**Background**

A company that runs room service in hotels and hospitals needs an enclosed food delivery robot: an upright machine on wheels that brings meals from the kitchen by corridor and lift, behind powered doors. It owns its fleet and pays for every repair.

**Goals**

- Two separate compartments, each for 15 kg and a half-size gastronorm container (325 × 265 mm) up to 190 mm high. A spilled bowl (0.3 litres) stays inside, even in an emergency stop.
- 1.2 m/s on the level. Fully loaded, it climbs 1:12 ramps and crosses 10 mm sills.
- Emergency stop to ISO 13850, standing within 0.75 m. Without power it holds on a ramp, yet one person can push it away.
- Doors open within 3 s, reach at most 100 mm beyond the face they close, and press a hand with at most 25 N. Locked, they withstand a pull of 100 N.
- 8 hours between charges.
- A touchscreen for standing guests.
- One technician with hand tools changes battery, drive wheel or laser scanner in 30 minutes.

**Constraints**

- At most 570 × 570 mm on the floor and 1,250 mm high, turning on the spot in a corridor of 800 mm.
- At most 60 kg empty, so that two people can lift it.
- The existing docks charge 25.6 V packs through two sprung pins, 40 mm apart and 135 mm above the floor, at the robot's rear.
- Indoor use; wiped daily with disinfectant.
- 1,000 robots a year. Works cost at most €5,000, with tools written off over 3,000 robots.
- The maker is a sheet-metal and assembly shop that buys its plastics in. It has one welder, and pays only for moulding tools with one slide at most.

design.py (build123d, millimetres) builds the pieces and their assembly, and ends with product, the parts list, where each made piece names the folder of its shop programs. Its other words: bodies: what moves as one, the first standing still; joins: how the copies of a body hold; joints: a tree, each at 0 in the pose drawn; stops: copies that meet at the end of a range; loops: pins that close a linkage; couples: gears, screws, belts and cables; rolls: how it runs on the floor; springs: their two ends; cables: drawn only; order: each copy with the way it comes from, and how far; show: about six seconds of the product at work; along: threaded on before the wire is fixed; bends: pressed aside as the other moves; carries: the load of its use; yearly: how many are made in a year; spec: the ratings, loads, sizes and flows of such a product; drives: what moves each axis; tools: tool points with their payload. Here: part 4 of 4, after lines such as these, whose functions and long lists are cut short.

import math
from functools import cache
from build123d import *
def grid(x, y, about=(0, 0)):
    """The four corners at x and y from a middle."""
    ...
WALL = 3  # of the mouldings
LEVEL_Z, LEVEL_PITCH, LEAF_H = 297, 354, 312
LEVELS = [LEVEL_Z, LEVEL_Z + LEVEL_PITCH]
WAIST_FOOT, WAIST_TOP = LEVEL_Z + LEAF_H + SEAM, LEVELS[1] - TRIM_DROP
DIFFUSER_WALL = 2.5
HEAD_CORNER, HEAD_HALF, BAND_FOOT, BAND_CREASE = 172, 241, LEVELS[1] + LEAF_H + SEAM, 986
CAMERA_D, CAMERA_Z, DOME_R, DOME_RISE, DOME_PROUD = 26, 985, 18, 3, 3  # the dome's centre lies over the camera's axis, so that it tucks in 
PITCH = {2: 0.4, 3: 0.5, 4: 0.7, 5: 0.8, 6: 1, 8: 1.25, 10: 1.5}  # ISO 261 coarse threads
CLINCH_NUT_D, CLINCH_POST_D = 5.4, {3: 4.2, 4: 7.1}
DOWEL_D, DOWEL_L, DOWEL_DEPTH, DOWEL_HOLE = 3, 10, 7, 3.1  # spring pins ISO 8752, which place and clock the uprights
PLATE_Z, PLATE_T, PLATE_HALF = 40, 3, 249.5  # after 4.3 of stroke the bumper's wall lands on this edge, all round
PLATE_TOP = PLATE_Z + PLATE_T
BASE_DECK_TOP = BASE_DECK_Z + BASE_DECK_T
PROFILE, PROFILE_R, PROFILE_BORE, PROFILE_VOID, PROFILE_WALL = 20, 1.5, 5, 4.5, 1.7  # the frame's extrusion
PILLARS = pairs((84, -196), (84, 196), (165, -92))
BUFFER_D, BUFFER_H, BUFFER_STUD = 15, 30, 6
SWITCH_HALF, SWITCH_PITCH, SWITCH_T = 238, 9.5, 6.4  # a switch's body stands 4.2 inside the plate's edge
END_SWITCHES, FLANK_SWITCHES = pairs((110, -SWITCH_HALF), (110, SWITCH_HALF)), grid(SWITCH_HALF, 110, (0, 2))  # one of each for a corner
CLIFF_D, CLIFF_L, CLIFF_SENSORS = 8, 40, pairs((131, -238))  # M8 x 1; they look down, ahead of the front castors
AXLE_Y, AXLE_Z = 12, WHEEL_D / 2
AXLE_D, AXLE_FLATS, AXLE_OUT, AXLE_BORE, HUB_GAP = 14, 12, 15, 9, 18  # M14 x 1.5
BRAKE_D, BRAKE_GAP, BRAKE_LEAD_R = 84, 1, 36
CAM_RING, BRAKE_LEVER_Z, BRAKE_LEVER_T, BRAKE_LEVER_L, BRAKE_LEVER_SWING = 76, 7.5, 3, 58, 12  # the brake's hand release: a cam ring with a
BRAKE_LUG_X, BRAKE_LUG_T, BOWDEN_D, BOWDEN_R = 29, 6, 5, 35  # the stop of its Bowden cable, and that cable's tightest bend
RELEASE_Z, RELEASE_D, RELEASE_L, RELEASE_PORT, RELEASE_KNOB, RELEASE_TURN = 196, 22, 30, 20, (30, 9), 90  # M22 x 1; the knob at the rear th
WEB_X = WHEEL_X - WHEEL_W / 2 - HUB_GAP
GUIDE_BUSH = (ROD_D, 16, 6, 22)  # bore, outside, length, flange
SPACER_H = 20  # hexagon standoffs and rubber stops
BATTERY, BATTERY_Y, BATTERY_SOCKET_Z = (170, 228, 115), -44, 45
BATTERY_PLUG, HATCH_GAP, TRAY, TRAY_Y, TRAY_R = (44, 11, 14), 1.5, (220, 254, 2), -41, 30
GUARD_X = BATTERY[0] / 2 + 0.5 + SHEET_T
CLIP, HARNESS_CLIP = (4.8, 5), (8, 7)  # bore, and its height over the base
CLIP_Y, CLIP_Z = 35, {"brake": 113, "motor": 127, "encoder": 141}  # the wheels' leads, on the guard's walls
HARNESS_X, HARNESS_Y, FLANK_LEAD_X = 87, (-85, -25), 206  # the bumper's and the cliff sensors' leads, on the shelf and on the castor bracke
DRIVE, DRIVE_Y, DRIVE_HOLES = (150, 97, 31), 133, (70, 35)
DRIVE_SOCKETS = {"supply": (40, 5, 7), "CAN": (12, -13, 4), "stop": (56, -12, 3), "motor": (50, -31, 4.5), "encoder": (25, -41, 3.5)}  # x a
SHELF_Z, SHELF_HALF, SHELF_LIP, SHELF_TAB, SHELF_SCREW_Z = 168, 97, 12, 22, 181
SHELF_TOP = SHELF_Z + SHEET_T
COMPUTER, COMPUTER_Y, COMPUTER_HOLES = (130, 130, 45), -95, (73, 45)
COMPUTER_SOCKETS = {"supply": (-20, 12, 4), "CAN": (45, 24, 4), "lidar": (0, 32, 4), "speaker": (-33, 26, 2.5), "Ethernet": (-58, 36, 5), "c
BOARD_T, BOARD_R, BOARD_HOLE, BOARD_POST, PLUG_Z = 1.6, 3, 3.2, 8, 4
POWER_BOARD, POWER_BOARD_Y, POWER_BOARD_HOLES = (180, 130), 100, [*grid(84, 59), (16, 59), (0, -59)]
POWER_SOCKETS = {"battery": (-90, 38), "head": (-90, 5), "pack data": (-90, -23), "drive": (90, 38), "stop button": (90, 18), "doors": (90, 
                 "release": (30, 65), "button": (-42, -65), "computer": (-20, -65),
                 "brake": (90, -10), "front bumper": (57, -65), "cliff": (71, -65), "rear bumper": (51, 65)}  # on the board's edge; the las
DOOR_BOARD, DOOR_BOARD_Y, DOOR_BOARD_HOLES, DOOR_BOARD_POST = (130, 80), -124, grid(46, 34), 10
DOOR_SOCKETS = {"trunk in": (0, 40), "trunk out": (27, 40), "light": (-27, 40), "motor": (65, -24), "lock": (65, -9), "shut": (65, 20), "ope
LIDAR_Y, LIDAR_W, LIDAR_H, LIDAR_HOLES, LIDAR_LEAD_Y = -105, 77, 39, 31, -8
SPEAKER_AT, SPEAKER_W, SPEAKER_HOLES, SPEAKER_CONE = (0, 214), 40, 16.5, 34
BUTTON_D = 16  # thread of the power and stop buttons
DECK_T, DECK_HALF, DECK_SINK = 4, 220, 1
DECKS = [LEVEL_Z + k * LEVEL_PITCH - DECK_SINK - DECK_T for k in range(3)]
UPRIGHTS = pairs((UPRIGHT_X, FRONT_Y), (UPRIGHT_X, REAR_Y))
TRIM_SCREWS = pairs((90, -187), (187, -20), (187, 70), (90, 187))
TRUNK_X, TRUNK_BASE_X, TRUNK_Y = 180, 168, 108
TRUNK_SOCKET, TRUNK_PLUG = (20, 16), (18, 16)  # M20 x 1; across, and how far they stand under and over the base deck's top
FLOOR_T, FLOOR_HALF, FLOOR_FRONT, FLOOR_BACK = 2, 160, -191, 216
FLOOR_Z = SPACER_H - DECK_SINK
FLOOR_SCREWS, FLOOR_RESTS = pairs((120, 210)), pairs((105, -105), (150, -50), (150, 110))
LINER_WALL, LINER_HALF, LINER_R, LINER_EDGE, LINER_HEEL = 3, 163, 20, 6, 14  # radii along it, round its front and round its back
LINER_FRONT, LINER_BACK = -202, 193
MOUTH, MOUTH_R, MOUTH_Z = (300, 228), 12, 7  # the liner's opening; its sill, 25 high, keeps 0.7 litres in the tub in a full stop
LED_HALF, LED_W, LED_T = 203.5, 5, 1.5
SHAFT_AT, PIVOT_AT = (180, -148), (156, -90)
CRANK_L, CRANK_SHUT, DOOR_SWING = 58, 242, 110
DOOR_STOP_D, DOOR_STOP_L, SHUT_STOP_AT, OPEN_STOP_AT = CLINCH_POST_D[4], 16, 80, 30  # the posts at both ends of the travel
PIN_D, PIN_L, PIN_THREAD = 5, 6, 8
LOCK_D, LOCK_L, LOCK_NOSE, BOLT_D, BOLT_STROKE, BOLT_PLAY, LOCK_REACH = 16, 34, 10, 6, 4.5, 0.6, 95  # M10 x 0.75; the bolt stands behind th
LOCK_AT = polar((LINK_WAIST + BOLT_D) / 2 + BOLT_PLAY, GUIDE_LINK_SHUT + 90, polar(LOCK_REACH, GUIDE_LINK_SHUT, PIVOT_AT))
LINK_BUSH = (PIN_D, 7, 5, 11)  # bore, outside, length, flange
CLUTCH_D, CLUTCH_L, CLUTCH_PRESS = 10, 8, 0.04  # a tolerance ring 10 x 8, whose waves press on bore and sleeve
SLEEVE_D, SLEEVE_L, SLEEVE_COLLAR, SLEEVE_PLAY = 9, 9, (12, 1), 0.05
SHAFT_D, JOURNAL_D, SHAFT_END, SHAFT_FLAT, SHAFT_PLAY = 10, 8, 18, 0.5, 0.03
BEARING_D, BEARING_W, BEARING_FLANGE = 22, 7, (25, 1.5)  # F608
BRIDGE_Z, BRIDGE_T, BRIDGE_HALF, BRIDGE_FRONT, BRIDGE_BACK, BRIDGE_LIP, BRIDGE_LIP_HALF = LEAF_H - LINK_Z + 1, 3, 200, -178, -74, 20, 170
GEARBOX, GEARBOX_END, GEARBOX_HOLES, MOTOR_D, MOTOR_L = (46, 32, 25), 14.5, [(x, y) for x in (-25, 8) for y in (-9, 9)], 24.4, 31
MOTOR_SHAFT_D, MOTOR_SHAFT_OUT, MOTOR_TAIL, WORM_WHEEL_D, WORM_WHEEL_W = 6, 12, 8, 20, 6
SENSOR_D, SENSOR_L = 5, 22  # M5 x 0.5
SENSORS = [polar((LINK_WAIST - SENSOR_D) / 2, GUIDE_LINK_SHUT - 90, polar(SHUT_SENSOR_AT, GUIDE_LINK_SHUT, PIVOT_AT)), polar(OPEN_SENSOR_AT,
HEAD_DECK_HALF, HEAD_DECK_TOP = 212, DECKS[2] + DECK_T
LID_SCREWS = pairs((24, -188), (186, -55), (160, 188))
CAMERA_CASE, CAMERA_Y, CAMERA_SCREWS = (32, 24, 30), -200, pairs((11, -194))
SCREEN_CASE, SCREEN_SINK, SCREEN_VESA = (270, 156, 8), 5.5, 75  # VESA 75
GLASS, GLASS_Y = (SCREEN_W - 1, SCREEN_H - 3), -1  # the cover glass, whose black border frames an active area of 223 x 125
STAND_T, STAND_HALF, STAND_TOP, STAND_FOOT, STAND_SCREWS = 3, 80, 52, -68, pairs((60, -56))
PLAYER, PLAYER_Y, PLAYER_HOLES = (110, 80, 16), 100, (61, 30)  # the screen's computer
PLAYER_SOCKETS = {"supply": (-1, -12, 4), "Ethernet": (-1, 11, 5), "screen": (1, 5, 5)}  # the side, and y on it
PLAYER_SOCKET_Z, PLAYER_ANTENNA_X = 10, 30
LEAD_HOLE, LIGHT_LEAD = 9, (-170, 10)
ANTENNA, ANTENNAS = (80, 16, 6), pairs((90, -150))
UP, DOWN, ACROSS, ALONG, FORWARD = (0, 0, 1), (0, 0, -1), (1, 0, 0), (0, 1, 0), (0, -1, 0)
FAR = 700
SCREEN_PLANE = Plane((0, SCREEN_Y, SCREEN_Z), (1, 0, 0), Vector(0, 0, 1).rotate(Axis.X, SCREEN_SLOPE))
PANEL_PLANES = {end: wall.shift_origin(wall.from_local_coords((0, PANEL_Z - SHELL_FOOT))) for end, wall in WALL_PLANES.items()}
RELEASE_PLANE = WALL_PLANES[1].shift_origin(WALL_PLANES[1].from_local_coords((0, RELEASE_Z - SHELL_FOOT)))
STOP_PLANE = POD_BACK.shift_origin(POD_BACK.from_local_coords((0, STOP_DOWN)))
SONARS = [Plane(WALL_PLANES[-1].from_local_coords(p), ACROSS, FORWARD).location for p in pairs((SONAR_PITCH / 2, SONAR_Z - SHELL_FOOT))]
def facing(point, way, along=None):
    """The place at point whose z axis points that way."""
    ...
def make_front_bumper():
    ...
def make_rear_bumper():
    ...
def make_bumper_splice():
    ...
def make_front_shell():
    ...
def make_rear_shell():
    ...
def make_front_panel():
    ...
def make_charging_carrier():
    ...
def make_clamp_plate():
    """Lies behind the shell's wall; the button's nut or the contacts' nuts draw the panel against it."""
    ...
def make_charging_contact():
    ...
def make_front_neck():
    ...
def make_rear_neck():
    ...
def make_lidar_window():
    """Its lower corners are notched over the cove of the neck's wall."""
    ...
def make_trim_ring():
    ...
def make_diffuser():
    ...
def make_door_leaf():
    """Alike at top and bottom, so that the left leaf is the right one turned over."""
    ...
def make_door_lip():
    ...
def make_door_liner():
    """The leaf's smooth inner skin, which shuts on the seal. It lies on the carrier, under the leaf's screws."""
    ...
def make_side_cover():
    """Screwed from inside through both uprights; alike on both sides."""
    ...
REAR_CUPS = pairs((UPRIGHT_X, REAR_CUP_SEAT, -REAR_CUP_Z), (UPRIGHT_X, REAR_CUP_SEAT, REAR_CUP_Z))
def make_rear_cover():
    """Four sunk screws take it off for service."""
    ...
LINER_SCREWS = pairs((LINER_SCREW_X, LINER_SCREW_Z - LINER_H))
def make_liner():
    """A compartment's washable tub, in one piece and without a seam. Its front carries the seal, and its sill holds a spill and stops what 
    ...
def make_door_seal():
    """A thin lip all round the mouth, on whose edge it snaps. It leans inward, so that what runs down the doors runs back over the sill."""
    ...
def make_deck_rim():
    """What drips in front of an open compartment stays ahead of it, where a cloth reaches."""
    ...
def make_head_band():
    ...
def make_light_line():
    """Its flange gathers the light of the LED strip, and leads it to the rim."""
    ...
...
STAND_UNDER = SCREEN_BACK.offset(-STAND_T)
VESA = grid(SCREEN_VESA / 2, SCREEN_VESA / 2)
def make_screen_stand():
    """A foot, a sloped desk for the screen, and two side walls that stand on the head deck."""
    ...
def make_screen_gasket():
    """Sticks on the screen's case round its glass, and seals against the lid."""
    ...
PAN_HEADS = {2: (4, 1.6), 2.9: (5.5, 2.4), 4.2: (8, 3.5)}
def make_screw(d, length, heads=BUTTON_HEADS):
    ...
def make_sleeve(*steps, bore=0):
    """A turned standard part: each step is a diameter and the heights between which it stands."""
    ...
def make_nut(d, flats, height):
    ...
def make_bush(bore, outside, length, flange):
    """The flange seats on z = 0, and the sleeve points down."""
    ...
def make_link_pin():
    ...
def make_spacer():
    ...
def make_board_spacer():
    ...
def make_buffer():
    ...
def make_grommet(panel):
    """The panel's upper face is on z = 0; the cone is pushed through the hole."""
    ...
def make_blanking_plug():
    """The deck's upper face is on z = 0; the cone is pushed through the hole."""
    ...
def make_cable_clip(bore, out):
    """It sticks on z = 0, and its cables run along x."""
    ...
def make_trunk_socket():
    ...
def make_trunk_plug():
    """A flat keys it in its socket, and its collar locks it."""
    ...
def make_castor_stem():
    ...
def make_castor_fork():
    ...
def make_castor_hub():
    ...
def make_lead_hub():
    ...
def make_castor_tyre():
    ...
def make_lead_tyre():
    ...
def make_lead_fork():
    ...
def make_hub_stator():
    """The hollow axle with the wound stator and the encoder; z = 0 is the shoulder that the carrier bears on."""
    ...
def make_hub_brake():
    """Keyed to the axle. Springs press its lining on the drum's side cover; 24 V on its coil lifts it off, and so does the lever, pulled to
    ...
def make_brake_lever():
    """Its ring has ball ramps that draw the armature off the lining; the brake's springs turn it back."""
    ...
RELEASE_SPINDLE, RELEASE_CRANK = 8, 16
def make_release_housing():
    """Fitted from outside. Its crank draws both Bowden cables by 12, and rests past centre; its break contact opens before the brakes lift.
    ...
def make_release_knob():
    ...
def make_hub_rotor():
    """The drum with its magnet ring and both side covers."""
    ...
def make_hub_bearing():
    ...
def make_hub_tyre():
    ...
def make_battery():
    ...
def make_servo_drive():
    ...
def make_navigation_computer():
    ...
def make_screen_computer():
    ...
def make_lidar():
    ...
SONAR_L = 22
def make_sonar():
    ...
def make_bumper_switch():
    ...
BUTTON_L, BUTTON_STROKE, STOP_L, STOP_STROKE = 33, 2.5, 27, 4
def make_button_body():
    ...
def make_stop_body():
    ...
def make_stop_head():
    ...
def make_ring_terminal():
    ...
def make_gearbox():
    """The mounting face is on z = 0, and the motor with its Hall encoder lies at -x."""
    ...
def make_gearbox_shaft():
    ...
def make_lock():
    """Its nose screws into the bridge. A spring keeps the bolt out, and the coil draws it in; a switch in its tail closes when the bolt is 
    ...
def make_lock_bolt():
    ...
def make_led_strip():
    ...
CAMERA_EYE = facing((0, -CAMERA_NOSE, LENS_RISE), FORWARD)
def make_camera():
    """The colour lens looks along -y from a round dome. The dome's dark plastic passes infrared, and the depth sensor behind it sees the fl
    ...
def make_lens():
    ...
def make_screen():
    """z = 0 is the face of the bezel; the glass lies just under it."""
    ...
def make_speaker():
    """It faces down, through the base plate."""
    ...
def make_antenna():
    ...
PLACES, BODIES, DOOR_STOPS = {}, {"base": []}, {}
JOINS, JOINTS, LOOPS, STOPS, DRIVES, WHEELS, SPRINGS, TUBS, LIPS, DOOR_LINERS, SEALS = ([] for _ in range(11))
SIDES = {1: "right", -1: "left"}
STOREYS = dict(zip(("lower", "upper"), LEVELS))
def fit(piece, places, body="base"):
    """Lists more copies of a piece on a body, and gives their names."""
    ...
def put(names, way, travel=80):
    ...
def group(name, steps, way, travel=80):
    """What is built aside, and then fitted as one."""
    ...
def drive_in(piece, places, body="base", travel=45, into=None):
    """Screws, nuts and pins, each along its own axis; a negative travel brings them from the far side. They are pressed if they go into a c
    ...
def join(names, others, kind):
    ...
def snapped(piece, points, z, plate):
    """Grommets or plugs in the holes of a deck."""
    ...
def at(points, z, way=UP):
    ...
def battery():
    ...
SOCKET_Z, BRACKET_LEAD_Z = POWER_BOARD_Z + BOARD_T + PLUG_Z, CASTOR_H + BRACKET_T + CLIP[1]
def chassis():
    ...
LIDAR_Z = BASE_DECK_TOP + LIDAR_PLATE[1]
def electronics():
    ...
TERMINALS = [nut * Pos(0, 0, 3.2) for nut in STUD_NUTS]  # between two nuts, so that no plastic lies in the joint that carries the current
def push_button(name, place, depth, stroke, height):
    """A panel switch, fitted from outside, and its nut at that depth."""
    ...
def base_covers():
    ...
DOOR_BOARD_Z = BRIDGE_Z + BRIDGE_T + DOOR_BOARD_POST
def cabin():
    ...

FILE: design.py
def head():
    plate, band, led = fit("Head deck", [Pos(0, 0, DECKS[2])]), fit("Head band", [Pos()]), fit("LED strip", [Pos(0, 0, HEAD_DECK_TOP)])
    antennas, line = fit("Antenna", at(ANTENNAS, HEAD_DECK_TOP)), fit("Light line", [Pos()])
    eye = Pos(0, CAMERA_Y, CAMERA_Z)
    camera = fit("Camera", [eye]) + fit("Camera lens", [eye * CAMERA_EYE])
    join(camera[1:], camera[:1], "glue")
    join(led + antennas, plate, "glue")
    join(line, band, "glue")
    steps = put(plate, UP) + snapped("Grommet", HEAD_GROMMETS, HEAD_DECK_TOP, plate) + put(band, DOWN) + drive_in("Screw M4x40", at(TRIM_SCREWS, BAND_FOOT, DOWN))
    steps += [{"put": camera, "path": [(0, 60, 0), (0, 0, -50)]}] + drive_in("Screw M3x8", at(CAMERA_SCREWS, HEAD_DECK_TOP)) + put(led + antennas, UP) + put(line, UP)
    steps += put(fit("Screen computer", [Pos(0, PLAYER_Y, HEAD_DECK_TOP)]), UP) + drive_in("Screw M3x6", at(PLAYER_SCREWS, HEAD_DECK_TOP + 2))
    screen = put(fit("Screen stand", [Pos()]), UP) + drive_in("Touchscreen", [SCREEN_PLANE.location]) + drive_in("Screw M4x8", [STAND_UNDER.location * place for place in at(VESA, 0, DOWN)])
    gasket = fit("Screen gasket", [SCREEN_PLANE.location * Pos(0, GLASS_Y, -SCREEN_SINK)])
    join(gasket, screen[1]["put"], "glue")
    steps += group("screen", screen + put(gasket, tuple(SCREEN_PLANE.z_dir), 20), UP) + drive_in("Screw M4x8", at(STAND_SCREWS, HEAD_DECK_TOP + STAND_T))
    lid = fit("Lid", [Pos()])
    top = put(lid, UP) + drive_in("Insert", at(LID_SCREWS, HEAD_DECK_TOP, DOWN), into=lid) + push_button("Stop", STOP_PLANE.location, -WALL, STOP_STROKE, 0)
    steps = group("head deck", steps, UP) + drive_in("Screw M6x16", at(UPRIGHTS, HEAD_DECK_TOP))
    screws = zip(fit("Screw M4x10", at(LID_SCREWS, DECKS[2], DOWN)), LID_SCREWS)
    return steps + group("lid", top, UP, 120) + [{"put": [name], "path": [(0, 0, -LEAF_H / 2), (-x, 0, 0), (0, FAR, 0)]} for name, (x, _) in screws]


def compartment(storey):
    middle, under = STOREYS[storey] + LEAF_H / 2, STOREYS[storey] + FLOOR_Z
    mouth, screws = facing((0, LINER_FRONT, middle), FORWARD, ACROSS), [(x, middle + z) for x, z in LINER_SCREWS]
    floor, tub, seal = fit("Floor plate", [Pos(0, 0, under)]), fit("Liner", [mouth]), fit("Door seal", [mouth * Pos(0, MOUTH_Z) * Rot(0, 0, 90)])
    join(seal, tub, "snap")
    TUBS.extend(tub)
    SEALS.extend(seal * len(SIDES))
    drawer = put(floor, UP) + drive_in("Clinch nut", [facing((x, LINER_BACK + FLOOR_T, z), ALONG) for x, z in screws], into=floor) + put(tub, UP)
    drawer += drive_in("Screw M4x8", [facing((x, LINER_BACK - LINER_WALL, z), FORWARD) for x, z in screws]) + put(seal, FORWARD, 20)
    steps = group(f"{storey} liner", drawer, ALONG, 450) + drive_in("Screw M4x8", at(FLOOR_SCREWS, under + FLOOR_T))
    return steps + put(fit("Rear cover", [Pos(0, 0, middle)]), ALONG) + drive_in("Screw M4x10", [facing((x, y + WALL, middle + z), ALONG) for x, y, z in REAR_CUPS], travel=70)


ORDER = chassis() + electronics() + base_covers() + cabin() + head() + compartment("lower") + compartment("upper") + battery()


def cable(d, *points, start="base", radius=None):
    """A cable along straight runs, bent at each corner with that radius, or one of 3.4 diameters. Its first point may lie on another body."""
    points = [Vector(p) for p in points]
    ways = [(b - a).normalized() for a, b in zip(points, points[1:])]
    stations = [(points[0], ways[0])]
    for corner, before, after in zip(points[1:], ways, ways[1:]):
        reach = (radius or 3.4 * d) * math.tan(math.radians(before.get_angle(after)) / 2)
        stations += [(corner - before * reach, before), (corner + after * reach, after)]
    stations.append((points[-1], ways[-1]))
    return {"d": d, "finish": "black rubber", "through": [[start if k == 0 else "base", tuple(p), tuple(way)] for k, (p, way) in enumerate(stations)]}


def power_socket(name, side=1):
    return (side * POWER_SOCKETS[name][0], POWER_BOARD_Y + POWER_SOCKETS[name][1], SOCKET_Z)


def door_socket(name, z, side=1):
    return (side * DOOR_SOCKETS[name][0], DOOR_BOARD_Y + DOOR_SOCKETS[name][1], z + DOOR_BOARD_Z + BOARD_T + PLUG_Z)


def drive_socket(name, side=1):
    return Vector(side * DRIVE_SOCKETS[name][0], DRIVE_Y + DRIVE_SOCKETS[name][1], PLATE_TOP + DRIVE[2])


def computer_socket(name):
    return Vector(COMPUTER_SOCKETS[name][0], COMPUTER_Y + COMPUTER[1] / 2, SHELF_TOP + COMPUTER_SOCKETS[name][1])

def player_socket(name):
    return Vector(PLAYER_SOCKETS[name][0] * PLAYER[0] / 2, PLAYER_Y + PLAYER_SOCKETS[name][1], HEAD_DECK_TOP + PLAYER_SOCKET_Z)


def down_to(socket):
    """The last steps of a run that ends in a socket which faces up."""
    return to(y=socket.Y), to(x=socket.X), socket


def moves(start, *steps):
    """The corners of a run: each step names the coordinates that change."""
    points = [dict(zip("xyz", start))]
    for step in steps:
        points.append({**points[-1], **(step if isinstance(step, dict) else dict(zip("xyz", step)))})
    return [tuple(point.values()) for point in points]


def to(**coordinates):
    return coordinates


OUTBOARD, BEHIND_BATTERY = SHELF_HALF + 5, BATTERY_Y + BATTERY[1] / 2


def base_cables():
    supply_z, lidar = 117, computer_socket("lidar")
    pack = Vector(0, BATTERY_Y + (BATTERY[1] + BATTERY_PLUG[1]) / 2, PLATE_Z + BATTERY_SOCKET_Z + BATTERY_PLUG[2] / 2)
    button, release = PANEL_PLANES[-1].from_local_coords((0, 0, -BUTTON_L)), power_socket("release")
    runs = [cable(7, *moves(power_socket("battery"), to(x=-130), to(z=supply_z), to(x=8), to(y=pack.Y + 1.5), to(z=pack.Z))),
            cable(3, *moves(power_socket("pack data"), to(x=-115), to(z=107), to(x=-14), to(z=pack.Z))),
            cable(7, *moves(power_socket("drive"), to(x=130), to(z=supply_z), *down_to(drive_socket("supply"))[1:])),
            cable(3, *moves(power_socket("drive stop"), to(x=115), to(z=103), *down_to(drive_socket("stop")))),
            cable(4, power_socket("computer"), computer_socket("supply")),
            cable(4, *moves(computer_socket("CAN"), to(y=18), to(x=OUTBOARD), to(y=BEHIND_BATTERY), to(z=151), *down_to(drive_socket("CAN")))),
            cable(4, *moves((0, LIDAR_Y + LIDAR_W / 2, LIDAR_Z + 11), to(y=LIDAR_LEAD_Y), to(z=lidar.Z), lidar)),
            cable(2.5, *moves(computer_socket("speaker"), to(y=18), to(x=-OUTBOARD), to(y=BEHIND_BATTERY), to(z=151), to(y=SPEAKER_AT[1]), to(x=-40), to(z=PLATE_TOP + 15), to(x=-15))),
            cable(3, *moves(power_socket("button"), to(y=0), to(z=221), to(y=-196), to(z=163), to(x=0), to(z=button.Z), button)),
            cable(2.5, *moves(RELEASE_PLANE.from_local_coords((0, 0, -RELEASE_L)), to(y=200), to(x=release[0], y=182, z=SOCKET_Z), release))]
    runs += [cable(3, *moves((place * Pos(0, 0, -SONAR_L)).position, to(y=COMPUTER_Y - COMPUTER[1] / 2))) for place in SONARS]
    runs += [cable(4, *moves((place * Pos(0, 17, 2.5)).position, to(z=SOCKET_Z), to(y=215), to(x=place.position.X / 8, y=190), to(y=power_socket("charge")[1]))) for place in TERMINALS]
    for side in SIDES:
        axle, carrier, clip_x, brake = side * (WEB_X - AXLE_OUT), f"{SIDES[side]} suspension", side * (GUARD_X + CLIP[1]), power_socket("brake", side)
        for name, y in (("motor", 2), ("encoder", -2.4)):
            way = moves((axle, AXLE_Y + y, AXLE_Z), to(x=clip_x), to(z=CLIP_Z[name]), *down_to(drive_socket(name, side)))
            runs.append(cable(DRIVE_SOCKETS[name][2], *way, start=carrier))
        way = moves((side * (WEB_X + BRAKE_GAP), AXLE_Y, AXLE_Z + BRAKE_LEAD_R), to(x=side * 135), to(x=side * 112, y=AXLE_Y - 6, z=CLIP_Z["brake"] + 3), (clip_x, AXLE_Y + 14, CLIP_Z["brake"]), to(y=60),
                    to(x=side * 106, y=brake[1]), to(z=SOCKET_Z), brake)
        runs.append(cable(2.5, *way, start=carrier))
    return runs


def bowden_cable(side):
    """The sheath from a brake's lug to the release's housing, and its wire from the lever to the knob's crank."""
    eye = (side * (WEB_X + BRAKE_LEVER_Z), AXLE_Y, AXLE_Z + BRAKE_LEVER_L)
    port, crank = (RELEASE_PLANE.from_local_coords((-side * d / 2, 0, -RELEASE_PORT)) for d in (RELEASE_D - 1, RELEASE_CRANK))
    way = moves(eye, to(y=AXLE_Y + BRAKE_LUG_X + BRAKE_LUG_T / 2), to(y=100), to(x=side * 178, y=145, z=145), to(y=port.Y, z=port.Z), port)
    sheath = cable(BOWDEN_D, *way[1:], start=f"{SIDES[side]} suspension", radius=BOWDEN_R)
    wire = [[f"{SIDES[side]} brake lever", eye, ALONG], *sheath["through"], ["brake release", tuple(crank), (-side, 0, 0)]]
    return [sheath, {"d": 1.5, "finish": "steel", "through": wire}]


def bumper_cables(side):
    """The two switches of a corner share a plug. All leads are clipped, and pass ahead of the wheel's arch and carrier or behind them."""
    def lugs(x, y):
        return (switch_place(side * x, y) * Pos(0, -9.3, SWITCH_T / 2)).position

    def along_shelf(across, up, plug, pin, **entry):
        return [to(x=side * (HARNESS_X + across), z=SHELF_TOP + HARNESS_CLIP[1] + up, **entry), to(y=-8), to(x=plug[0] + side * pin, y=22, z=SOCKET_Z), to(y=plug[1])]

    front, rear, cliff = (power_socket(name, side) for name in ("front bumper", "rear bumper", "cliff"))
    ahead, behind = PILLARS[4][1] - PROFILE / 2 - HARNESS_CLIP[1], PILLARS[2][1] + PROFILE / 2 + HARNESS_CLIP[1]
    pillar_x, flank_x, shelf_z = side * (PILLARS[0][0] + PROFILE / 2 + CLIP[1]), side * FLANK_LEAD_X, SHELF_TOP + HARNESS_CLIP[1] - 1
    ways = [moves(lugs(*END_SWITCHES[0]), to(y=-216), to(z=113), to(x=pillar_x, z=153), to(z=SOCKET_Z), to(y=-175), *along_shelf(0, 1.8, front, -2, y=-130)),
            moves(lugs(*FLANK_SWITCHES[0]), to(x=side * 214), to(z=BRACKET_LEAD_Z + 3), to(x=side * 135), to(z=shelf_z), *along_shelf(1.6, -1, front, 2)),
            moves((side * CLIFF_SENSORS[0][0], CLIFF_SENSORS[0][1], PLATE_Z + CLIFF_L), to(z=BRACKET_LEAD_Z), to(y=ahead - 2), to(z=shelf_z), *along_shelf(-1.6, -1, cliff, 0)),
            moves(lugs(*END_SWITCHES[2]), to(y=behind + 1.6), to(z=SOCKET_Z), to(x=rear[0] - side * 2), to(y=rear[1])),
            moves(lugs(*FLANK_SWITCHES[2]), to(x=side * 216), to(z=BRACKET_LEAD_Z), to(x=flank_x, y=135), to(y=behind - 1.6), to(x=side * 118), to(z=SOCKET_Z),
                  to(x=rear[0] + side * 2), to(y=rear[1]))]
    return [cable(3, *way) for way in ways]


def trunk(side, across, along):
    """A lead's place under a trunk socket, and its way from the plug through the lidar slot into the cabin."""
    x, y, plug = side * (TRUNK_BASE_X + across), TRUNK_Y + along, BASE_DECK_TOP + TRUNK_PLUG[1]
    return Vector(x, y, BASE_DECK_TOP - TRUNK_SOCKET[1]), [(x, y, plug), (x, y, plug + 6), (side * (TRUNK_X + across), y, DECKS[0] - 10)]


def cabin_cables():
    (low, high), player_z, stop = LEVELS, HEAD_DECK_TOP + PLAYER_SOCKET_Z, STOP_PLANE.location
    first, second = door_socket("trunk in", low), door_socket("trunk in", high)
    supply, network, screen = (player_socket(name) for name in PLAYER_SOCKETS)
    screen_bend = Vector(100, screen.Y, player_z)
    sockets, (doors, button, camera, head, ethernet) = zip(trunk(1, 0, -3.5), trunk(1, 2.5, 3.5), trunk(1, -2.5, 3.5), trunk(-1, 0, -3), trunk(-1, 0, 3))
    runs = [cable(7, *moves(power_socket("doors"), to(x=sockets[0].X), sockets[0])),
            cable(4, *moves(power_socket("stop button"), to(x=sockets[1].X), to(y=sockets[1].Y, z=sockets[1].Z - 8), sockets[1])),
            cable(4, *moves(computer_socket("camera"), to(y=20), to(y=70, z=sockets[2].Z - 15), to(y=sockets[2].Y), to(x=sockets[2].X), sockets[2])),
            cable(4, *moves(power_socket("head"), to(x=sockets[3].X), sockets[3])),
            cable(5, *moves(computer_socket("Ethernet"), to(y=20), to(y=70, z=sockets[4].Z - 18), to(y=sockets[4].Y), to(x=sockets[4].X), sockets[4])),
            cable(7, *moves(*doors, to(z=first[2]), to(x=first[0]), first)),
            cable(7, *moves(door_socket("trunk out", low), to(y=40), to(x=doors[-1][0], y=doors[-1][1]), to(z=second[2]), to(x=second[0]), second)),
            cable(4, *moves(*button, to(z=player_z + 4), (150, 128, 1023), (70, 120, 1036), (stop * Pos(0, 0, -STOP_L - 18)).position, (stop * Pos(0, 0, -STOP_L)).position)),
            cable(4, *moves(*head, to(z=player_z), to(x=-140), to(x=-90, y=supply.Y), supply)),
            cable(5, *moves(*ethernet, to(z=player_z), network)),
            cable(4, *moves(*camera, to(z=player_z + 7), to(x=150, y=60), to(y=-110, z=player_z + 2), to(x=CAMERA_LEAD[0]), to(y=CAMERA_LEAD[1]), to(z=DECKS[2]))),
            cable(2.5, *moves(door_socket("light", low), to(y=-50), to(y=-20, z=WAIST_FOOT + 4), to(y=LIGHT_LEAD[1]), to(x=LED_W / 2 - LED_HALF), to(z=WAIST_TOP - DIFFUSER_WALL - LED_T))),
            cable(2.5, *moves(door_socket("light", high), to(y=LIGHT_LEAD[1]), to(x=LIGHT_LEAD[0]), to(z=player_z + 1), to(x=LED_W / 2 - LED_HALF), to(z=HEAD_DECK_TOP + LED_T))),
            cable(5, screen_bend.project_to_plane(SCREEN_BACK), screen_bend, screen)]
    runs += [cable(2, *moves((x, y + ANTENNA[1] / 2, HEAD_DECK_TOP + 3), to(y=50), to(x=math.copysign(PLAYER_ANTENNA_X, x), z=player_z), to(y=PLAYER_Y - PLAYER[1] / 2))) for x, y in ANTENNAS]
    for z in LEVELS:
        for side in SIDES:
            tail = SHAFT_AT[0] + GEARBOX_END - GEARBOX[0] - MOTOR_L - MOTOR_TAIL
            runs.append(cable(3.5, *moves(door_socket("motor", z, side), to(x=side * tail))))
            runs.append(cable(2.5, *moves(door_socket("lock", z, side), to(x=side * 72), to(x=side * LOCK_AT[0], z=z + BRIDGE_Z + LOCK_L), to(y=LOCK_AT[1] + LOCK_D / 2))))
            for name, (x, y) in zip(("shut", "open"), SENSORS):
                tip = z + BRIDGE_Z + SENSOR_L
                runs.append(cable(2.5, *moves(door_socket(name, z, side), to(x=side * 85), to(x=side * 100, z=tip + 14), to(x=side * x, y=y), to(z=tip))))
    return runs


# ---------------------------------------------------------------- the list of pieces
WHITE, BLACK, GREY, ZINC, ALUMINIUM, DARK = "white plastic", "black plastic", "dark grey plastic", "zinc steel", "aluminium", "blackened steel"
ALLOY_SHEET, ALLOY_BAR, ALLOY_PROFILE, STEEL, THIN_STEEL = "aluminium 5052-H32", "aluminium 6061-T6", "aluminium 6063-T6", "mild steel S235", "galvanised steel DX51D"
MADE = {
    ("ABS", WHITE): ["Front bumper", "Rear bumper", "Front shell", "Rear shell", "Front panel", "Side cover", "Rear cover", "Lid"],
    ("ABS", BLACK): ["Charging carrier", "Clamp plate", "Trim ring", "Head band"],
    ("ABS", "light grey plastic"): ["Door liner"],
    ("HDPE", "light grey plastic"): ["Liner"],
    ("PC-ABS", WHITE): ["Door leaf"],
    ("PC", "#b8f3fb plastic"): ["Diffuser", "Light line"],
    ("PC", BLACK): ["Front neck", "Rear neck"],
    ("acrylic", "#33393d plastic"): ["Lidar window"],
    ("foam", "light grey rubber"): ["Door lip"],
    ("rubber EPDM", "light grey rubber"): ["Door seal", "Deck rim"],
    ("foam", "black rubber"): ["Battery pad", "Screen gasket"],
    ("copper", "nickel"): ["Charging contact"],
    ("FR4", "green plastic"): ["Power board", "Door board"],
    (STEEL, "black paint"): ["Base plate"],
    ("structural steel S355", "black paint"): ["Castor bracket"],
    (STEEL, ZINC): ["Deck angle", "Crank", "Guide link", "Wheel carrier"],
    (THIN_STEEL, ZINC): ["Battery guard", "Battery tray", "Bumper splice", "Torque arm"],
    ("free-cutting steel 11SMnPb30", DARK): ["Door shaft", "Crank hub", "Clutch sleeve"],
    ("spring steel", DARK): ["Wheel spring"],
    (ALLOY_SHEET, ALUMINIUM): ["Base deck", "Lower deck", "Middle deck", "Head deck", "Floor plate", "Bridge", "Door carrier", "Screen stand", "Wheel arch", "Lidar plate", "Shelf"],
    (ALLOY_PROFILE, ALUMINIUM): ["Pillar", "Front upright", "Rear upright", "Bearing housing"],
    (ALLOY_BAR, ALUMINIUM): ["Castor post"],
    (ALLOY_BAR, "dark grey anodised aluminium"): ["Guide rod"],
    (ALLOY_BAR, "black paint"): ["Slot post"],
}
SCREWS = {f"Screw M{d}x{length}": (d, length) for d, lengths in {3: (6, 8), 4: (6, 8, 10, 20, 25, 30, 40), 5: (8, 12, 16), 6: (16,)}.items() for length in lengths}
STANDARD = {**{name: name.replace("Screw", "ISO7380") for name in SCREWS}, "Screw M2x10": "ISO7045 M2x10", "Set screw": "ISO4026 M4x5",
            "Tapping screw 2.9": "TAPPING 2.9x13", "Tapping screw 4.2": "TAPPING 4.2x32", **{f"Lock nut M{d}": f"ISO10511 M{d}" for d in (4, 5)},
            "Axle nut": "ISO4035 M14x1.5", "Thin nut M5": "ISO4035 M5x0.5", "Thin nut M8": "ISO4035 M8x1",
            "Nut M4": "ISO4032 M4", "Clinch nut": "CLINCH M4", "Board standoff": "STANDOFF M3x8", "Pivot standoff": "STANDOFF M4x10", "Door stop": f"STANDOFF M4x{DOOR_STOP_L}",
            "Contact stud": "STUD M4x16", "Insert": "INSERT M4x6"}


def thread(d, start, end, points=((0, 0),), male=False, pitch=None):
    return [{"male": male, "d": d, "pitch": pitch or PITCH[d], "from": (x, y, start), "to": (x, y, end)} for x, y in points]


def bought(name, material, finish, grams, threads=()):
    return {"bought": name, "material": material, "finish": finish, "grams": grams, **({"threads": threads} if threads else {})}


HUB_MOTOR = "brushless hub motor 5.5 inch, 24 V 150 W, 3.2 N m, with encoder, Hall sensors and spring-applied brake 4 N m, 24 V 10 W, with a release lever for a Bowden cable"
CASTOR, LEAD_CASTOR = "twin-wheel swivel castor 75, M10 x 20, ball race, 75 kg", "fixed castor 65, 40 kg"
DOOR_MOTOR, DOOR_BEARING = "worm gear motor 24 V 10 rpm, 1 N m, 46 x 32, shaft 6 mm, with Hall encoder", "flanged ball bearing F608ZZ 8 x 22 x 7"
POWER_SWITCH, STOP_SWITCH = "latching stainless power switch, M16, 3 A", "one-piece emergency stop switch, M16, mushroom 30, 2 NC, 3 A"
DOOR_LOCK = "tubular solenoid bolt 24 V 5 W, sprung out, bolt 6 mm, stroke 4.5, nose M10 x 0.75, with a bolt-position switch"
RELEASE = "quarter-turn control for two Bowden cables, stroke 12, latching, M22, with a break contact 3 A"
TRUNK_CONNECTOR = "keyed circular connector pair, 12 poles, 5 A, shielded, panel socket M20 and locking plug"
CAMERA = "USB dome camera 5 V 3 W with a wide-angle colour lens and a time-of-flight depth sensor of 90 x 55 degrees"
SCREEN_FOOT = -SCREEN_SINK - SCREEN_CASE[2]
BOUGHT = {
    "Hub stator": bought(HUB_MOTOR, "steel", "steel", 900, thread(AXLE_D, 0, -AXLE_OUT, male=True, pitch=1.5)),
    "Hub brake": bought(HUB_MOTOR, "steel", DARK, 480),
    "Brake lever": bought(HUB_MOTOR, "steel", ZINC, 28),
    "Hub rotor": bought(HUB_MOTOR, "aluminium", "black paint", 830),
    "Hub bearing": bought(HUB_MOTOR, "steel", "steel", 18),
    "Hub tyre": bought(HUB_MOTOR, "polyurethane", BLACK, 235),
    "Castor stem": bought(CASTOR, "steel", ZINC, 85, thread(10, 0, 15, male=True)),
    "Castor fork": bought(CASTOR, "PA6-GF30", BLACK, 85),
    "Castor hub": bought(CASTOR, "PA6", "light grey plastic", 30),
    "Castor tyre": bought(CASTOR, "polyurethane", BLACK, 68),
    "Lead fork": bought(LEAD_CASTOR, "steel", DARK, 80),
    "Lead hub": bought(LEAD_CASTOR, "PA6", GREY, 27),
    "Lead tyre": bought(LEAD_CASTOR, "polyurethane", BLACK, 39),
    "Door motor": bought(DOOR_MOTOR, "zinc", ZINC, 147, thread(3, 0, -7, GEARBOX_HOLES)),
    "Door motor shaft": bought(DOOR_MOTOR, "steel", "steel", 8),
    "Tolerance ring": bought("tolerance ring 10 x 8 for a 9 mm shaft, slips at 0.8 N m", "stainless spring steel 301", "steel", 0.4),
    "Door lock": bought(DOOR_LOCK, "steel", ZINC, 34, thread(LOCK_NOSE, 0, -BRIDGE_T, male=True, pitch=0.75)),
    "Lock bolt": bought(DOOR_LOCK, "steel", "steel", 6),
    "Bearing outer ring": bought(DOOR_BEARING, "bearing steel", "steel", 10),
    "Bearing inner ring": bought(DOOR_BEARING, "bearing steel", "steel", 4),
    "Guide bush": bought("flanged plain bush 14 x 16 x 6, flange 22, plastic", "filled pa6 with solid lubricant", GREY, 0.7),
    "Spring pin": bought("slotted spring pin ISO 8752 3 x 10, heavy duty", "spring steel", DARK, 0.3),
    "Link bush": bought("flanged plain bush 5 x 7 x 5, flange 11, plastic", "filled pa6 with solid lubricant", GREY, 0.2),
    "Link pin": bought("shoulder screw 5 x 6, M4, 12.9", "alloy steel 12.9", DARK, 3.4, thread(4, 0, -PIN_THREAD, male=True)),
    "Spacer": bought("male-female hexagon standoff M4 x 20 + 8, 7 across flats, brass", "brass", "brass", 7, thread(4, -1.05, -8, male=True) + thread(4, SPACER_H, SPACER_H - 8)),
    "Board spacer": bought("hexagon standoff M3 x 10, female-female, 5.5 across flats, brass", "brass", "brass", 1.76, thread(3, 0, DOOR_BOARD_POST / 2) + thread(3, DOOR_BOARD_POST, DOOR_BOARD_POST / 2)),
    "Buffer": bought("rubber buffer mount 15 x 30 M4, stud 6 mm and tapped hole", "rubber", "black rubber", 10, thread(4, 0, -BUFFER_STUD, male=True) + thread(4, BUFFER_H, BUFFER_H - 7)),
    "Grommet": bought("push-in cable grommet, hole 20, bore 15, panel 4", "rubber", "black rubber", 2.4),
    "Cable clip": bought("self-adhesive cable clip for leads to 5 mm", "PA6", BLACK, 0.6),
    "Harness clip": bought("self-adhesive cable clip for bundles to 8 mm", "PA6", BLACK, 0.8),
    "Blanking plug": bought("push-in sealing plug, hole 10, panel 4", "silicone", "light grey rubber", 0.5),
    "Trunk socket": bought(TRUNK_CONNECTOR, "zinc", "nickel", 18, thread(TRUNK_SOCKET[0], 0, -TRUNK_SOCKET[1], male=True, pitch=1)),
    "Trunk plug": bought(TRUNK_CONNECTOR, "PA6-GF30", BLACK, 12),
    "Trunk nut": bought("panel nut M20 x 1, 23 across flats", "brass", "nickel", 3.6, thread(TRUNK_SOCKET[0], 0, 3, pitch=1)),
    "Release housing": bought(RELEASE, "zinc", ZINC, 55, thread(RELEASE_D, 0, -12, male=True, pitch=1)),
    "Release knob": bought(RELEASE, "zinc", "yellow paint", 25),
    "Release nut": bought("panel nut M22 x 1, 25 across flats", "brass", "nickel", 4, thread(RELEASE_D, 0, 3, pitch=1)),
    "Floor rest": bought("rubber stop buffer 15 x 20 M4, stud 6 mm", "rubber", "black rubber", 6, thread(4, 0, -BUFFER_STUD, male=True)),
    "Battery": bought("LiFePO4 battery pack 25.6 V 30 Ah with protection board, thermistor and charge gauge on CAN", "ABS", "#27408b plastic", 7000),
    "Servo drive": bought("two-channel hub motor servo drive 24 V, 15 A a channel, CAN and stop input", "aluminium", "black paint", 430),
    "Navigation computer": bought("fanless navigation computer 12 V 20 W with inertial sensor, audio, CAN and Ethernet", "aluminium", ALUMINIUM, 900),
    "Screen computer": bought("Android computer 12 V 8 W with Wi-Fi and 4G", "aluminium", ALUMINIUM, 180),
    "Touchscreen": bought("touchscreen display 10.1 inch 16:9, 12 V 6 W, cover glass 251 x 133, VESA 75", "glass", "#303032 plastic", 650, thread(4, SCREEN_FOOT, SCREEN_FOOT + 6.5, VESA)),
    "Lidar": bought("2D lidar sensor 360 degrees, 25 m, 5 V 2 W", "PC", BLACK, 190, thread(3, 0, 6, grid(LIDAR_HOLES, LIDAR_HOLES))),
    "Ultrasonic sensor": bought("ultrasonic sensor 40 kHz, 18 mm, 5 V", "ABS", BLACK, 8),
    "Camera": bought(CAMERA, "ABS", BLACK, 35, thread(3, CAMERA_CASE[2] / 2, CAMERA_CASE[2] / 2 - 7, [(x, y - CAMERA_Y) for x, y in CAMERA_SCREWS])),
    "Camera lens": bought(CAMERA, "glass", "chrome", 1),
    "Cliff sensor": bought("infrared reflex sensor M8 x 1, 24 V, background suppressed at 70 mm, NPN open collector", "stainless steel", "steel", 10, thread(CLIFF_D, 0, CLIFF_L, male=True, pitch=1)),
    "Speaker": bought("speaker 40 mm, 4 ohm 3 W", "steel", DARK, 40),
    "Antenna": bought("adhesive puck antenna, Wi-Fi and 4G", "ABS", BLACK, 12),
    "LED strip": bought("flexible zigzag LED strip 24 V 7 W, 5 mm wide, ice blue, self-adhesive", "polyimide", "#7fe6f5 plastic", 16),
    "Bumper switch": bought("subminiature microswitch with a lever of 40 mm, 3 A", "PA6", BLACK, 2),
    "Proximity switch": bought("inductive proximity sensor M5 x 0.5, 24 V, 1.5 mm, NPN open collector", "stainless steel", "steel", 4, thread(SENSOR_D, 0, SENSOR_L, male=True, pitch=0.5)),
    "Power switch": bought(POWER_SWITCH, "stainless steel", "steel", 14, thread(BUTTON_D, 0, -15, male=True, pitch=1)),
    "Power button": bought(POWER_SWITCH, "stainless steel", "light grey paint", 2),
    "Stop switch": bought(STOP_SWITCH, "PA6", "yellow plastic", 12, thread(BUTTON_D, 0, -12, male=True, pitch=1)),
    "Stop button": bought(STOP_SWITCH, "PA6", "#c0281e plastic", 7),
    "Panel nut": bought("panel nut M16 x 1, 18 across flats", "brass", "nickel", 2, thread(BUTTON_D, 0, 3, pitch=1)),
    "Ring terminal": bought("ring terminal M4, 2.5 mm2", "copper", "nickel", 1),
}


def all_doors(part, value):
    return {f"{storey} {side} {part}": value for storey in STOREYS for side in SIDES.values()}


def copies(name, piece):
    return [place * piece for place in PLACES[name]]


if __name__ == "__main__":
    assembly = Compound(children=[
        *copies("Base plate", make_base_plate()),  # Base plate
        *copies("Castor bracket", make_castor_bracket()),  # Castor bracket
        *copies("Castor stem", make_castor_stem()),  # Castor stem
        *copies("Castor fork", make_castor_fork()),  # Castor fork
        *copies("Castor hub", make_castor_hub()),  # Castor hub
        *copies("Castor tyre", make_castor_tyre()),  # Castor tyre
        *copies("Lead fork", make_lead_fork()),  # Lead fork
        *copies("Lead hub", make_lead_hub()),  # Lead hub
        *copies("Lead tyre", make_lead_tyre()),  # Lead tyre
        *copies("Pillar", make_pillar()),  # Pillar
        *copies("Castor post", make_castor_post()),  # Castor post
        *copies("Guide rod", make_guide_rod()),  # Guide rod
        *copies("Guide bush", make_bush(*GUIDE_BUSH)),  # Guide bush
        *copies("Wheel carrier", make_wheel_carrier()),  # Wheel carrier
        *copies("Wheel spring", make_wheel_spring()),  # Wheel spring
        *copies("Wheel arch", make_wheel_arch()),  # Wheel arch
        *copies("Hub stator", make_hub_stator()),  # Hub stator
        *copies("Hub brake", make_hub_brake()),  # Hub brake
        *copies("Brake lever", make_brake_lever()),  # Brake lever
        *copies("Hub rotor", make_hub_rotor()),  # Hub rotor
        *copies("Hub bearing", make_hub_bearing()),  # Hub bearing
        *copies("Hub tyre", make_hub_tyre()),  # Hub tyre
        *copies("Battery", make_battery()),  # Battery
        *copies("Battery guard", make_battery_guard()),  # Battery guard
        *copies("Battery pad", make_battery_pad()),  # Battery pad
        *copies("Battery tray", make_battery_tray()),  # Battery tray
        *copies("Servo drive", make_servo_drive()),  # Servo drive
        *copies("Shelf", make_shelf()),  # Shelf
        *copies("Navigation computer", make_navigation_computer()),  # Navigation computer
        *copies("Power board", make_power_board()),  # Power board
        *copies("Base deck", make_base_deck()),  # Base deck
        *copies("Slot post", make_slot_post()),  # Slot post
        *copies("Trunk socket", make_trunk_socket()),  # Trunk socket
        *copies("Trunk plug", make_trunk_plug()),  # Trunk plug
        *copies("Lidar plate", make_lidar_plate()),  # Lidar plate
        *copies("Lidar", make_lidar()),  # Lidar
        *copies("Buffer", make_buffer()),  # Buffer
        *copies("Bumper switch", make_bumper_switch()),  # Bumper switch
        *copies("Cliff sensor", make_sleeve((CLIFF_D, 0, CLIFF_L))),  # Cliff sensor
        *copies("Bumper splice", make_bumper_splice()),  # Bumper splice
        *copies("Front bumper", make_front_bumper()),  # Front bumper
        *copies("Rear bumper", make_rear_bumper()),  # Rear bumper
        *copies("Front shell", make_front_shell()),  # Front shell
        *copies("Rear shell", make_rear_shell()),  # Rear shell
        *copies("Ultrasonic sensor", make_sonar()),  # Ultrasonic sensor
        *copies("Front panel", make_front_panel()),  # Front panel
        *copies("Charging carrier", make_charging_carrier()),  # Charging carrier
        *copies("Clamp plate", make_clamp_plate()),  # Clamp plate
        *copies("Charging contact", make_charging_contact()),  # Charging contact
        *copies("Ring terminal", make_ring_terminal()),  # Ring terminal
        *copies("Power switch", make_button_body()),  # Power switch
        *copies("Power button", make_sleeve((12, 0, 3))),  # Power button
        *copies("Release housing", make_release_housing()),  # Release housing
        *copies("Release knob", make_release_knob()),  # Release knob
        *copies("Front neck", make_front_neck()),  # Front neck
        *copies("Rear neck", make_rear_neck()),  # Rear neck
        *copies("Lidar window", make_lidar_window()),  # Lidar window
        *copies("Lower deck", make_lower_deck()),  # Lower deck
        *copies("Middle deck", make_middle_deck()),  # Middle deck
        *copies("Head deck", make_head_deck()),  # Head deck
        *copies("Front upright", make_front_upright()),  # Front upright
        *copies("Rear upright", make_rear_upright()),  # Rear upright
        *copies("Deck angle", make_deck_angle()),  # Deck angle
        *copies("Trim ring", make_trim_ring()),  # Trim ring
        *copies("Diffuser", make_diffuser()),  # Diffuser
        *copies("LED strip", make_led_strip()),  # LED strip
        *copies("Floor plate", make_floor_plate()),  # Floor plate
        *copies("Liner", make_liner()),  # Liner
        *copies("Door seal", make_door_seal()),  # Door seal
        *copies("Deck rim", make_deck_rim()),  # Deck rim
        *copies("Side cover", make_side_cover()),  # Side cover
        *copies("Rear cover", make_rear_cover()),  # Rear cover
        *copies("Bridge", make_bridge()),  # Bridge
        *copies("Door board", make_door_board()),  # Door board
        *copies("Door motor", make_gearbox()),  # Door motor
        *copies("Door motor shaft", make_gearbox_shaft()),  # Door motor shaft
        *copies("Torque arm", make_torque_arm()),  # Torque arm
        *copies("Clutch sleeve", make_clutch_sleeve()),  # Clutch sleeve
        *copies("Tolerance ring", make_sleeve((CLUTCH_D + CLUTCH_PRESS, 0, CLUTCH_L), bore=SLEEVE_D - CLUTCH_PRESS)),  # Tolerance ring
        *copies("Door lock", make_lock()),  # Door lock
        *copies("Lock bolt", make_lock_bolt()),  # Lock bolt
        *copies("Proximity switch", make_sleeve((SENSOR_D, 0, SENSOR_L))),  # Proximity switch
        *copies("Bearing housing", make_bearing_housing()),  # Bearing housing

        *copies("Bearing outer ring", make_sleeve((BEARING_D, 0, BEARING_W), (BEARING_FLANGE[0], 0, BEARING_FLANGE[1]), bore=13)),  # Bearing outer ring
        *copies("Bearing inner ring", make_sleeve((12.5, 0, BEARING_W), bore=JOURNAL_D)),  # Bearing inner ring
        *copies("Door shaft", make_door_shaft()),  # Door shaft
        *copies("Crank hub", make_crank_hub()),  # Crank hub
        *copies("Crank", make_crank()),  # Crank
        *copies("Guide link", make_guide_link()),  # Guide link
        *copies("Link bush", make_bush(*LINK_BUSH)),  # Link bush
        *copies("Link pin", make_link_pin()),  # Link pin
        *copies("Door carrier", make_door_carrier()),  # Door carrier
        *copies("Door leaf", make_door_leaf()),  # Door leaf
        *copies("Door liner", make_door_liner()),  # Door liner
        *copies("Door lip", make_door_lip()),  # Door lip
        *copies("Head band", make_head_band()),  # Head band
        *copies("Light line", make_light_line()),  # Light line
        *copies("Lid", make_lid()),  # Lid
        *copies("Camera", make_camera()),  # Camera
        *copies("Camera lens", make_lens()),  # Camera lens
        *copies("Screen stand", make_screen_stand()),  # Screen stand
        *copies("Touchscreen", make_screen()),  # Touchscreen
        *copies("Screen gasket", make_screen_gasket()),  # Screen gasket
        *copies("Screen computer", make_screen_computer()),  # Screen computer
        *copies("Speaker", make_speaker()),  # Speaker
        *copies("Antenna", make_antenna()),  # Antenna
        *copies("Stop switch", make_stop_body()),  # Stop switch
        *copies("Stop button", make_stop_head()),  # Stop button
        *copies("Cable clip", make_cable_clip(*CLIP)),  # Cable clip
        *copies("Harness clip", make_cable_clip(*HARNESS_CLIP)),  # Harness clip
        *copies("Blanking plug", make_blanking_plug()),  # Blanking plug
        *copies("Grommet", make_grommet(DECK_T)),  # Grommet
        *copies("Floor rest", make_sleeve((4, -BUFFER_STUD, 0), (BUFFER_D, 0, SPACER_H))),  # Floor rest
        *copies("Spacer", make_spacer()),  # Spacer
        *copies("Board spacer", make_board_spacer()),  # Board spacer
        *copies("Spring pin", make_sleeve((DOWEL_D, 0, DOWEL_L), bore=1.8)),  # Spring pin
        *copies("Board standoff", make_sleeve((CLINCH_POST_D[3], 0, BOARD_POST), bore=3)),  # Board standoff
        *copies("Pivot standoff", make_sleeve((CLINCH_POST_D[4], 0, 10), bore=4)),  # Pivot standoff
        *copies("Door stop", make_sleeve((DOOR_STOP_D, 0, DOOR_STOP_L), bore=4)),  # Door stop
        *copies("Clinch nut", make_sleeve((CLINCH_NUT_D, -0.9, 0), (7.9, 0, 2), bore=4)),  # Clinch nut
        *copies("Contact stud", make_sleeve((4, 0, 16))),  # Contact stud
        *copies("Insert", make_sleeve((5, -6, 0), bore=4)),  # Insert
        *copies("Lock nut M4", make_nut(4, 7, 5)),  # Lock nut M4
        *copies("Lock nut M5", make_nut(5, 8, 6.2)),  # Lock nut M5
        *copies("Axle nut", make_nut(AXLE_D, 21, 7)),  # Axle nut
        *copies("Panel nut", make_nut(BUTTON_D, 18, 3)),  # Panel nut
        *copies("Trunk nut", make_nut(TRUNK_SOCKET[0], 23, 3)),  # Trunk nut
        *copies("Release nut", make_nut(RELEASE_D, 25, 3)),  # Release nut
        *copies("Thin nut M5", make_nut(SENSOR_D, 8, 2.5)),  # Thin nut M5
        *copies("Thin nut M8", make_nut(CLIFF_D, 13, 4)),  # Thin nut M8
        *copies("Nut M4", make_nut(4, 7, 3.2)),  # Nut M4
        *copies("Set screw", make_sleeve((4, -5, 0))),  # Set screw
        *copies("Tapping screw 2.9", make_screw(2.9, 13, PAN_HEADS)),  # Tapping screw 2.9
        *copies("Tapping screw 4.2", make_screw(4.2, 32, PAN_HEADS)),  # Tapping screw 4.2
        *copies("Screw M2x10", make_screw(2, 10, PAN_HEADS)),  # Screw M2x10
        *copies("Screw M3x6", make_screw(3, 6)),  # Screw M3x6
        *copies("Screw M3x8", make_screw(3, 8)),  # Screw M3x8
        *copies("Screw M4x6", make_screw(4, 6)),  # Screw M4x6
        *copies("Screw M4x8", make_screw(4, 8)),  # Screw M4x8
        *copies("Screw M4x10", make_screw(4, 10)),  # Screw M4x10
        *copies("Screw M4x20", make_screw(4, 20)),  # Screw M4x20
        *copies("Screw M4x25", make_screw(4, 25)),  # Screw M4x25
        *copies("Screw M4x30", make_screw(4, 30)),  # Screw M4x30
        *copies("Screw M4x40", make_screw(4, 40)),  # Screw M4x40
        *copies("Screw M5x8", make_screw(5, 8)),  # Screw M5x8
        *copies("Screw M5x12", make_screw(5, 12)),  # Screw M5x12
        *copies("Screw M5x16", make_screw(5, 16)),  # Screw M5x16
        *copies("Screw M6x16", make_screw(6, 16)),  # Screw M6x16
    ])

product = {
    "name": "Enclosed food delivery robot",
    "yearly": 1000,
    "pieces": {**{name: {"folder": name.lower().replace(" ", "_"), "material": material, "finish": finish} for (material, finish), names in MADE.items() for name in names},
               **{name: {"bought": size} for name, size in STANDARD.items()}, **BOUGHT},
    "bodies": BODIES,
    # The axle nuts, the castor posts, the locks, the set screws, the pivot pins, the liners' screws and the frame's M6 screws go in with threadlocker, which is not listed
    "joins": JOINS,
    "joints": JOINTS,
    "loops": LOOPS,
    "stops": STOPS,
    "couples": [{"follows": f"{side} brake lever", "drive": "brake release", "ratio": BRAKE_LEVER_SWING / RELEASE_TURN, "cable": True} for side in SIDES.values()],
    "springs": SPRINGS,
    "bends": [list(pair) for pair in (*zip(*LIPS[:2]), *zip(*LIPS[2:]), *zip(SEALS, DOOR_LINERS))],
    "drives": DRIVES,
    "rolls": {"along": FORWARD, "wheels": WHEELS},
    "tools": [{"on": tub, "at": (0, 0, z + FLOOR_Z + FLOOR_T + LINER_WALL), "payload_kg": 15} for tub, z in zip(TUBS, LEVELS)],
    "carries": [{"on": [tub], "newtons": 150} for tub in TUBS],
    # Battery rail: LiFePO4 pack, 25.6 V, 30 A fuse on the power board; it is charged at 6 A through the two rear contacts and two diodes in parallel.
    #   The pack's data lead gives charge, current and temperature on CAN; the power board's controller senses the dock's voltage on the contacts, and reports it there too.
    # Logic rail: the power button closes a small relay, which feeds the converters, the stop channels and the sensors, 25.6 V, 3 A.
    # The stop button has two channels, in a cable of their own up the right trunk. Each lies in the coil of one of two relays in series, one on its plus and one on its minus side.
    #   No load joins the two: the drive's stop input lies between the first channel and ground. Either relay cuts wheels and doors at once.
    #   The controller reads both channels and the voltage behind each relay, and closes nothing until a reset on the screen;
    #   then a small relay in the first channel feeds 10 ohm past the first relay, which shows a welded contact in the second and charges the drive before the first closes.
    # Brakes: 25.6 V, 0.4 A each, through the first stop channel and a transistor. They go on with the stop button, the power button or a dead pack; the controller also drops them for a bumper or cliff signal.
    #   A quarter turn of the knob at the rear lifts both through Bowden cables, with or without power, and the robot is pushed with about 20 N. Its break contact lies in the first stop channel.
    # Drive rail, behind both relays: 25.6 V, 16 A to the servo drive, which feeds each hub motor (8 A peak) and reads its encoder; CAN comes from the navigation computer.
    # Door rail, behind both relays: 25.6 V, 3.4 A up the right trunk, with CAN, to the lower and then the upper door board, whose jumper ends the bus.
    #   Each door board has two bridges for the worm gear motors (limited to 0.5 A; the controller reads their shunts and Hall encoders), two outputs for the locks (0.2 A, while a leaf moves),
    #   two inputs for the locks' bolt switches, four for the proximity switches, and one output for an LED strip (0.3 A).
    #   A leaf counts as shut only with its end switch covered and its bolt out; else it opens again and the robot waits. A rise in motor current opens it too.
    #   A leaf that isn't locked gives way to a hand, with or without power, and finds its place again at the next end switch.
    # Both trunks part at a keyed plug on the base deck.
    # Computer rails: two 12 V, 3 A converters on the power board. One gives the navigation computer 2.4 A; the other sends 1.2 A up the left trunk, beside the Ethernet cable, to the screen computer.
    #   The navigation computer supplies and reads the lidar, the camera (up the right trunk) and the two ultrasonic sensors, and feeds the speaker. The depth sensor finds a stair in time to stop from full speed.
    #   The power board supplies and reads the two cliff sensors, a last guard at a crawl, and the eight bumper switches, whose break contacts lie in series at each corner.
    #   The screen computer supplies the touchscreen, and has both antennas.
    "cables": base_cables() + [run for side in SIDES for run in bowden_cable(side) + bumper_cables(side)] + cabin_cables(),
    "order": ORDER,
    "show": [{"move": {"roll": 500}, "seconds": 1.3},
             {"light": True, "move": all_doors("lock", BOLT_STROKE), "seconds": 0.2},
             {"move": all_doors("crank", DOOR_SWING), "seconds": 2.3},
             {"move": all_doors("crank", 0), "seconds": 2.3},
             {"move": all_doors("lock", 0), "seconds": 0.2},
             {"move": {"roll": 0}, "seconds": 1.3}],
    "spec": {"size": [514, 514, 1105], "grams": 48000, "volts": 25.6, "run_hours": 8},
}
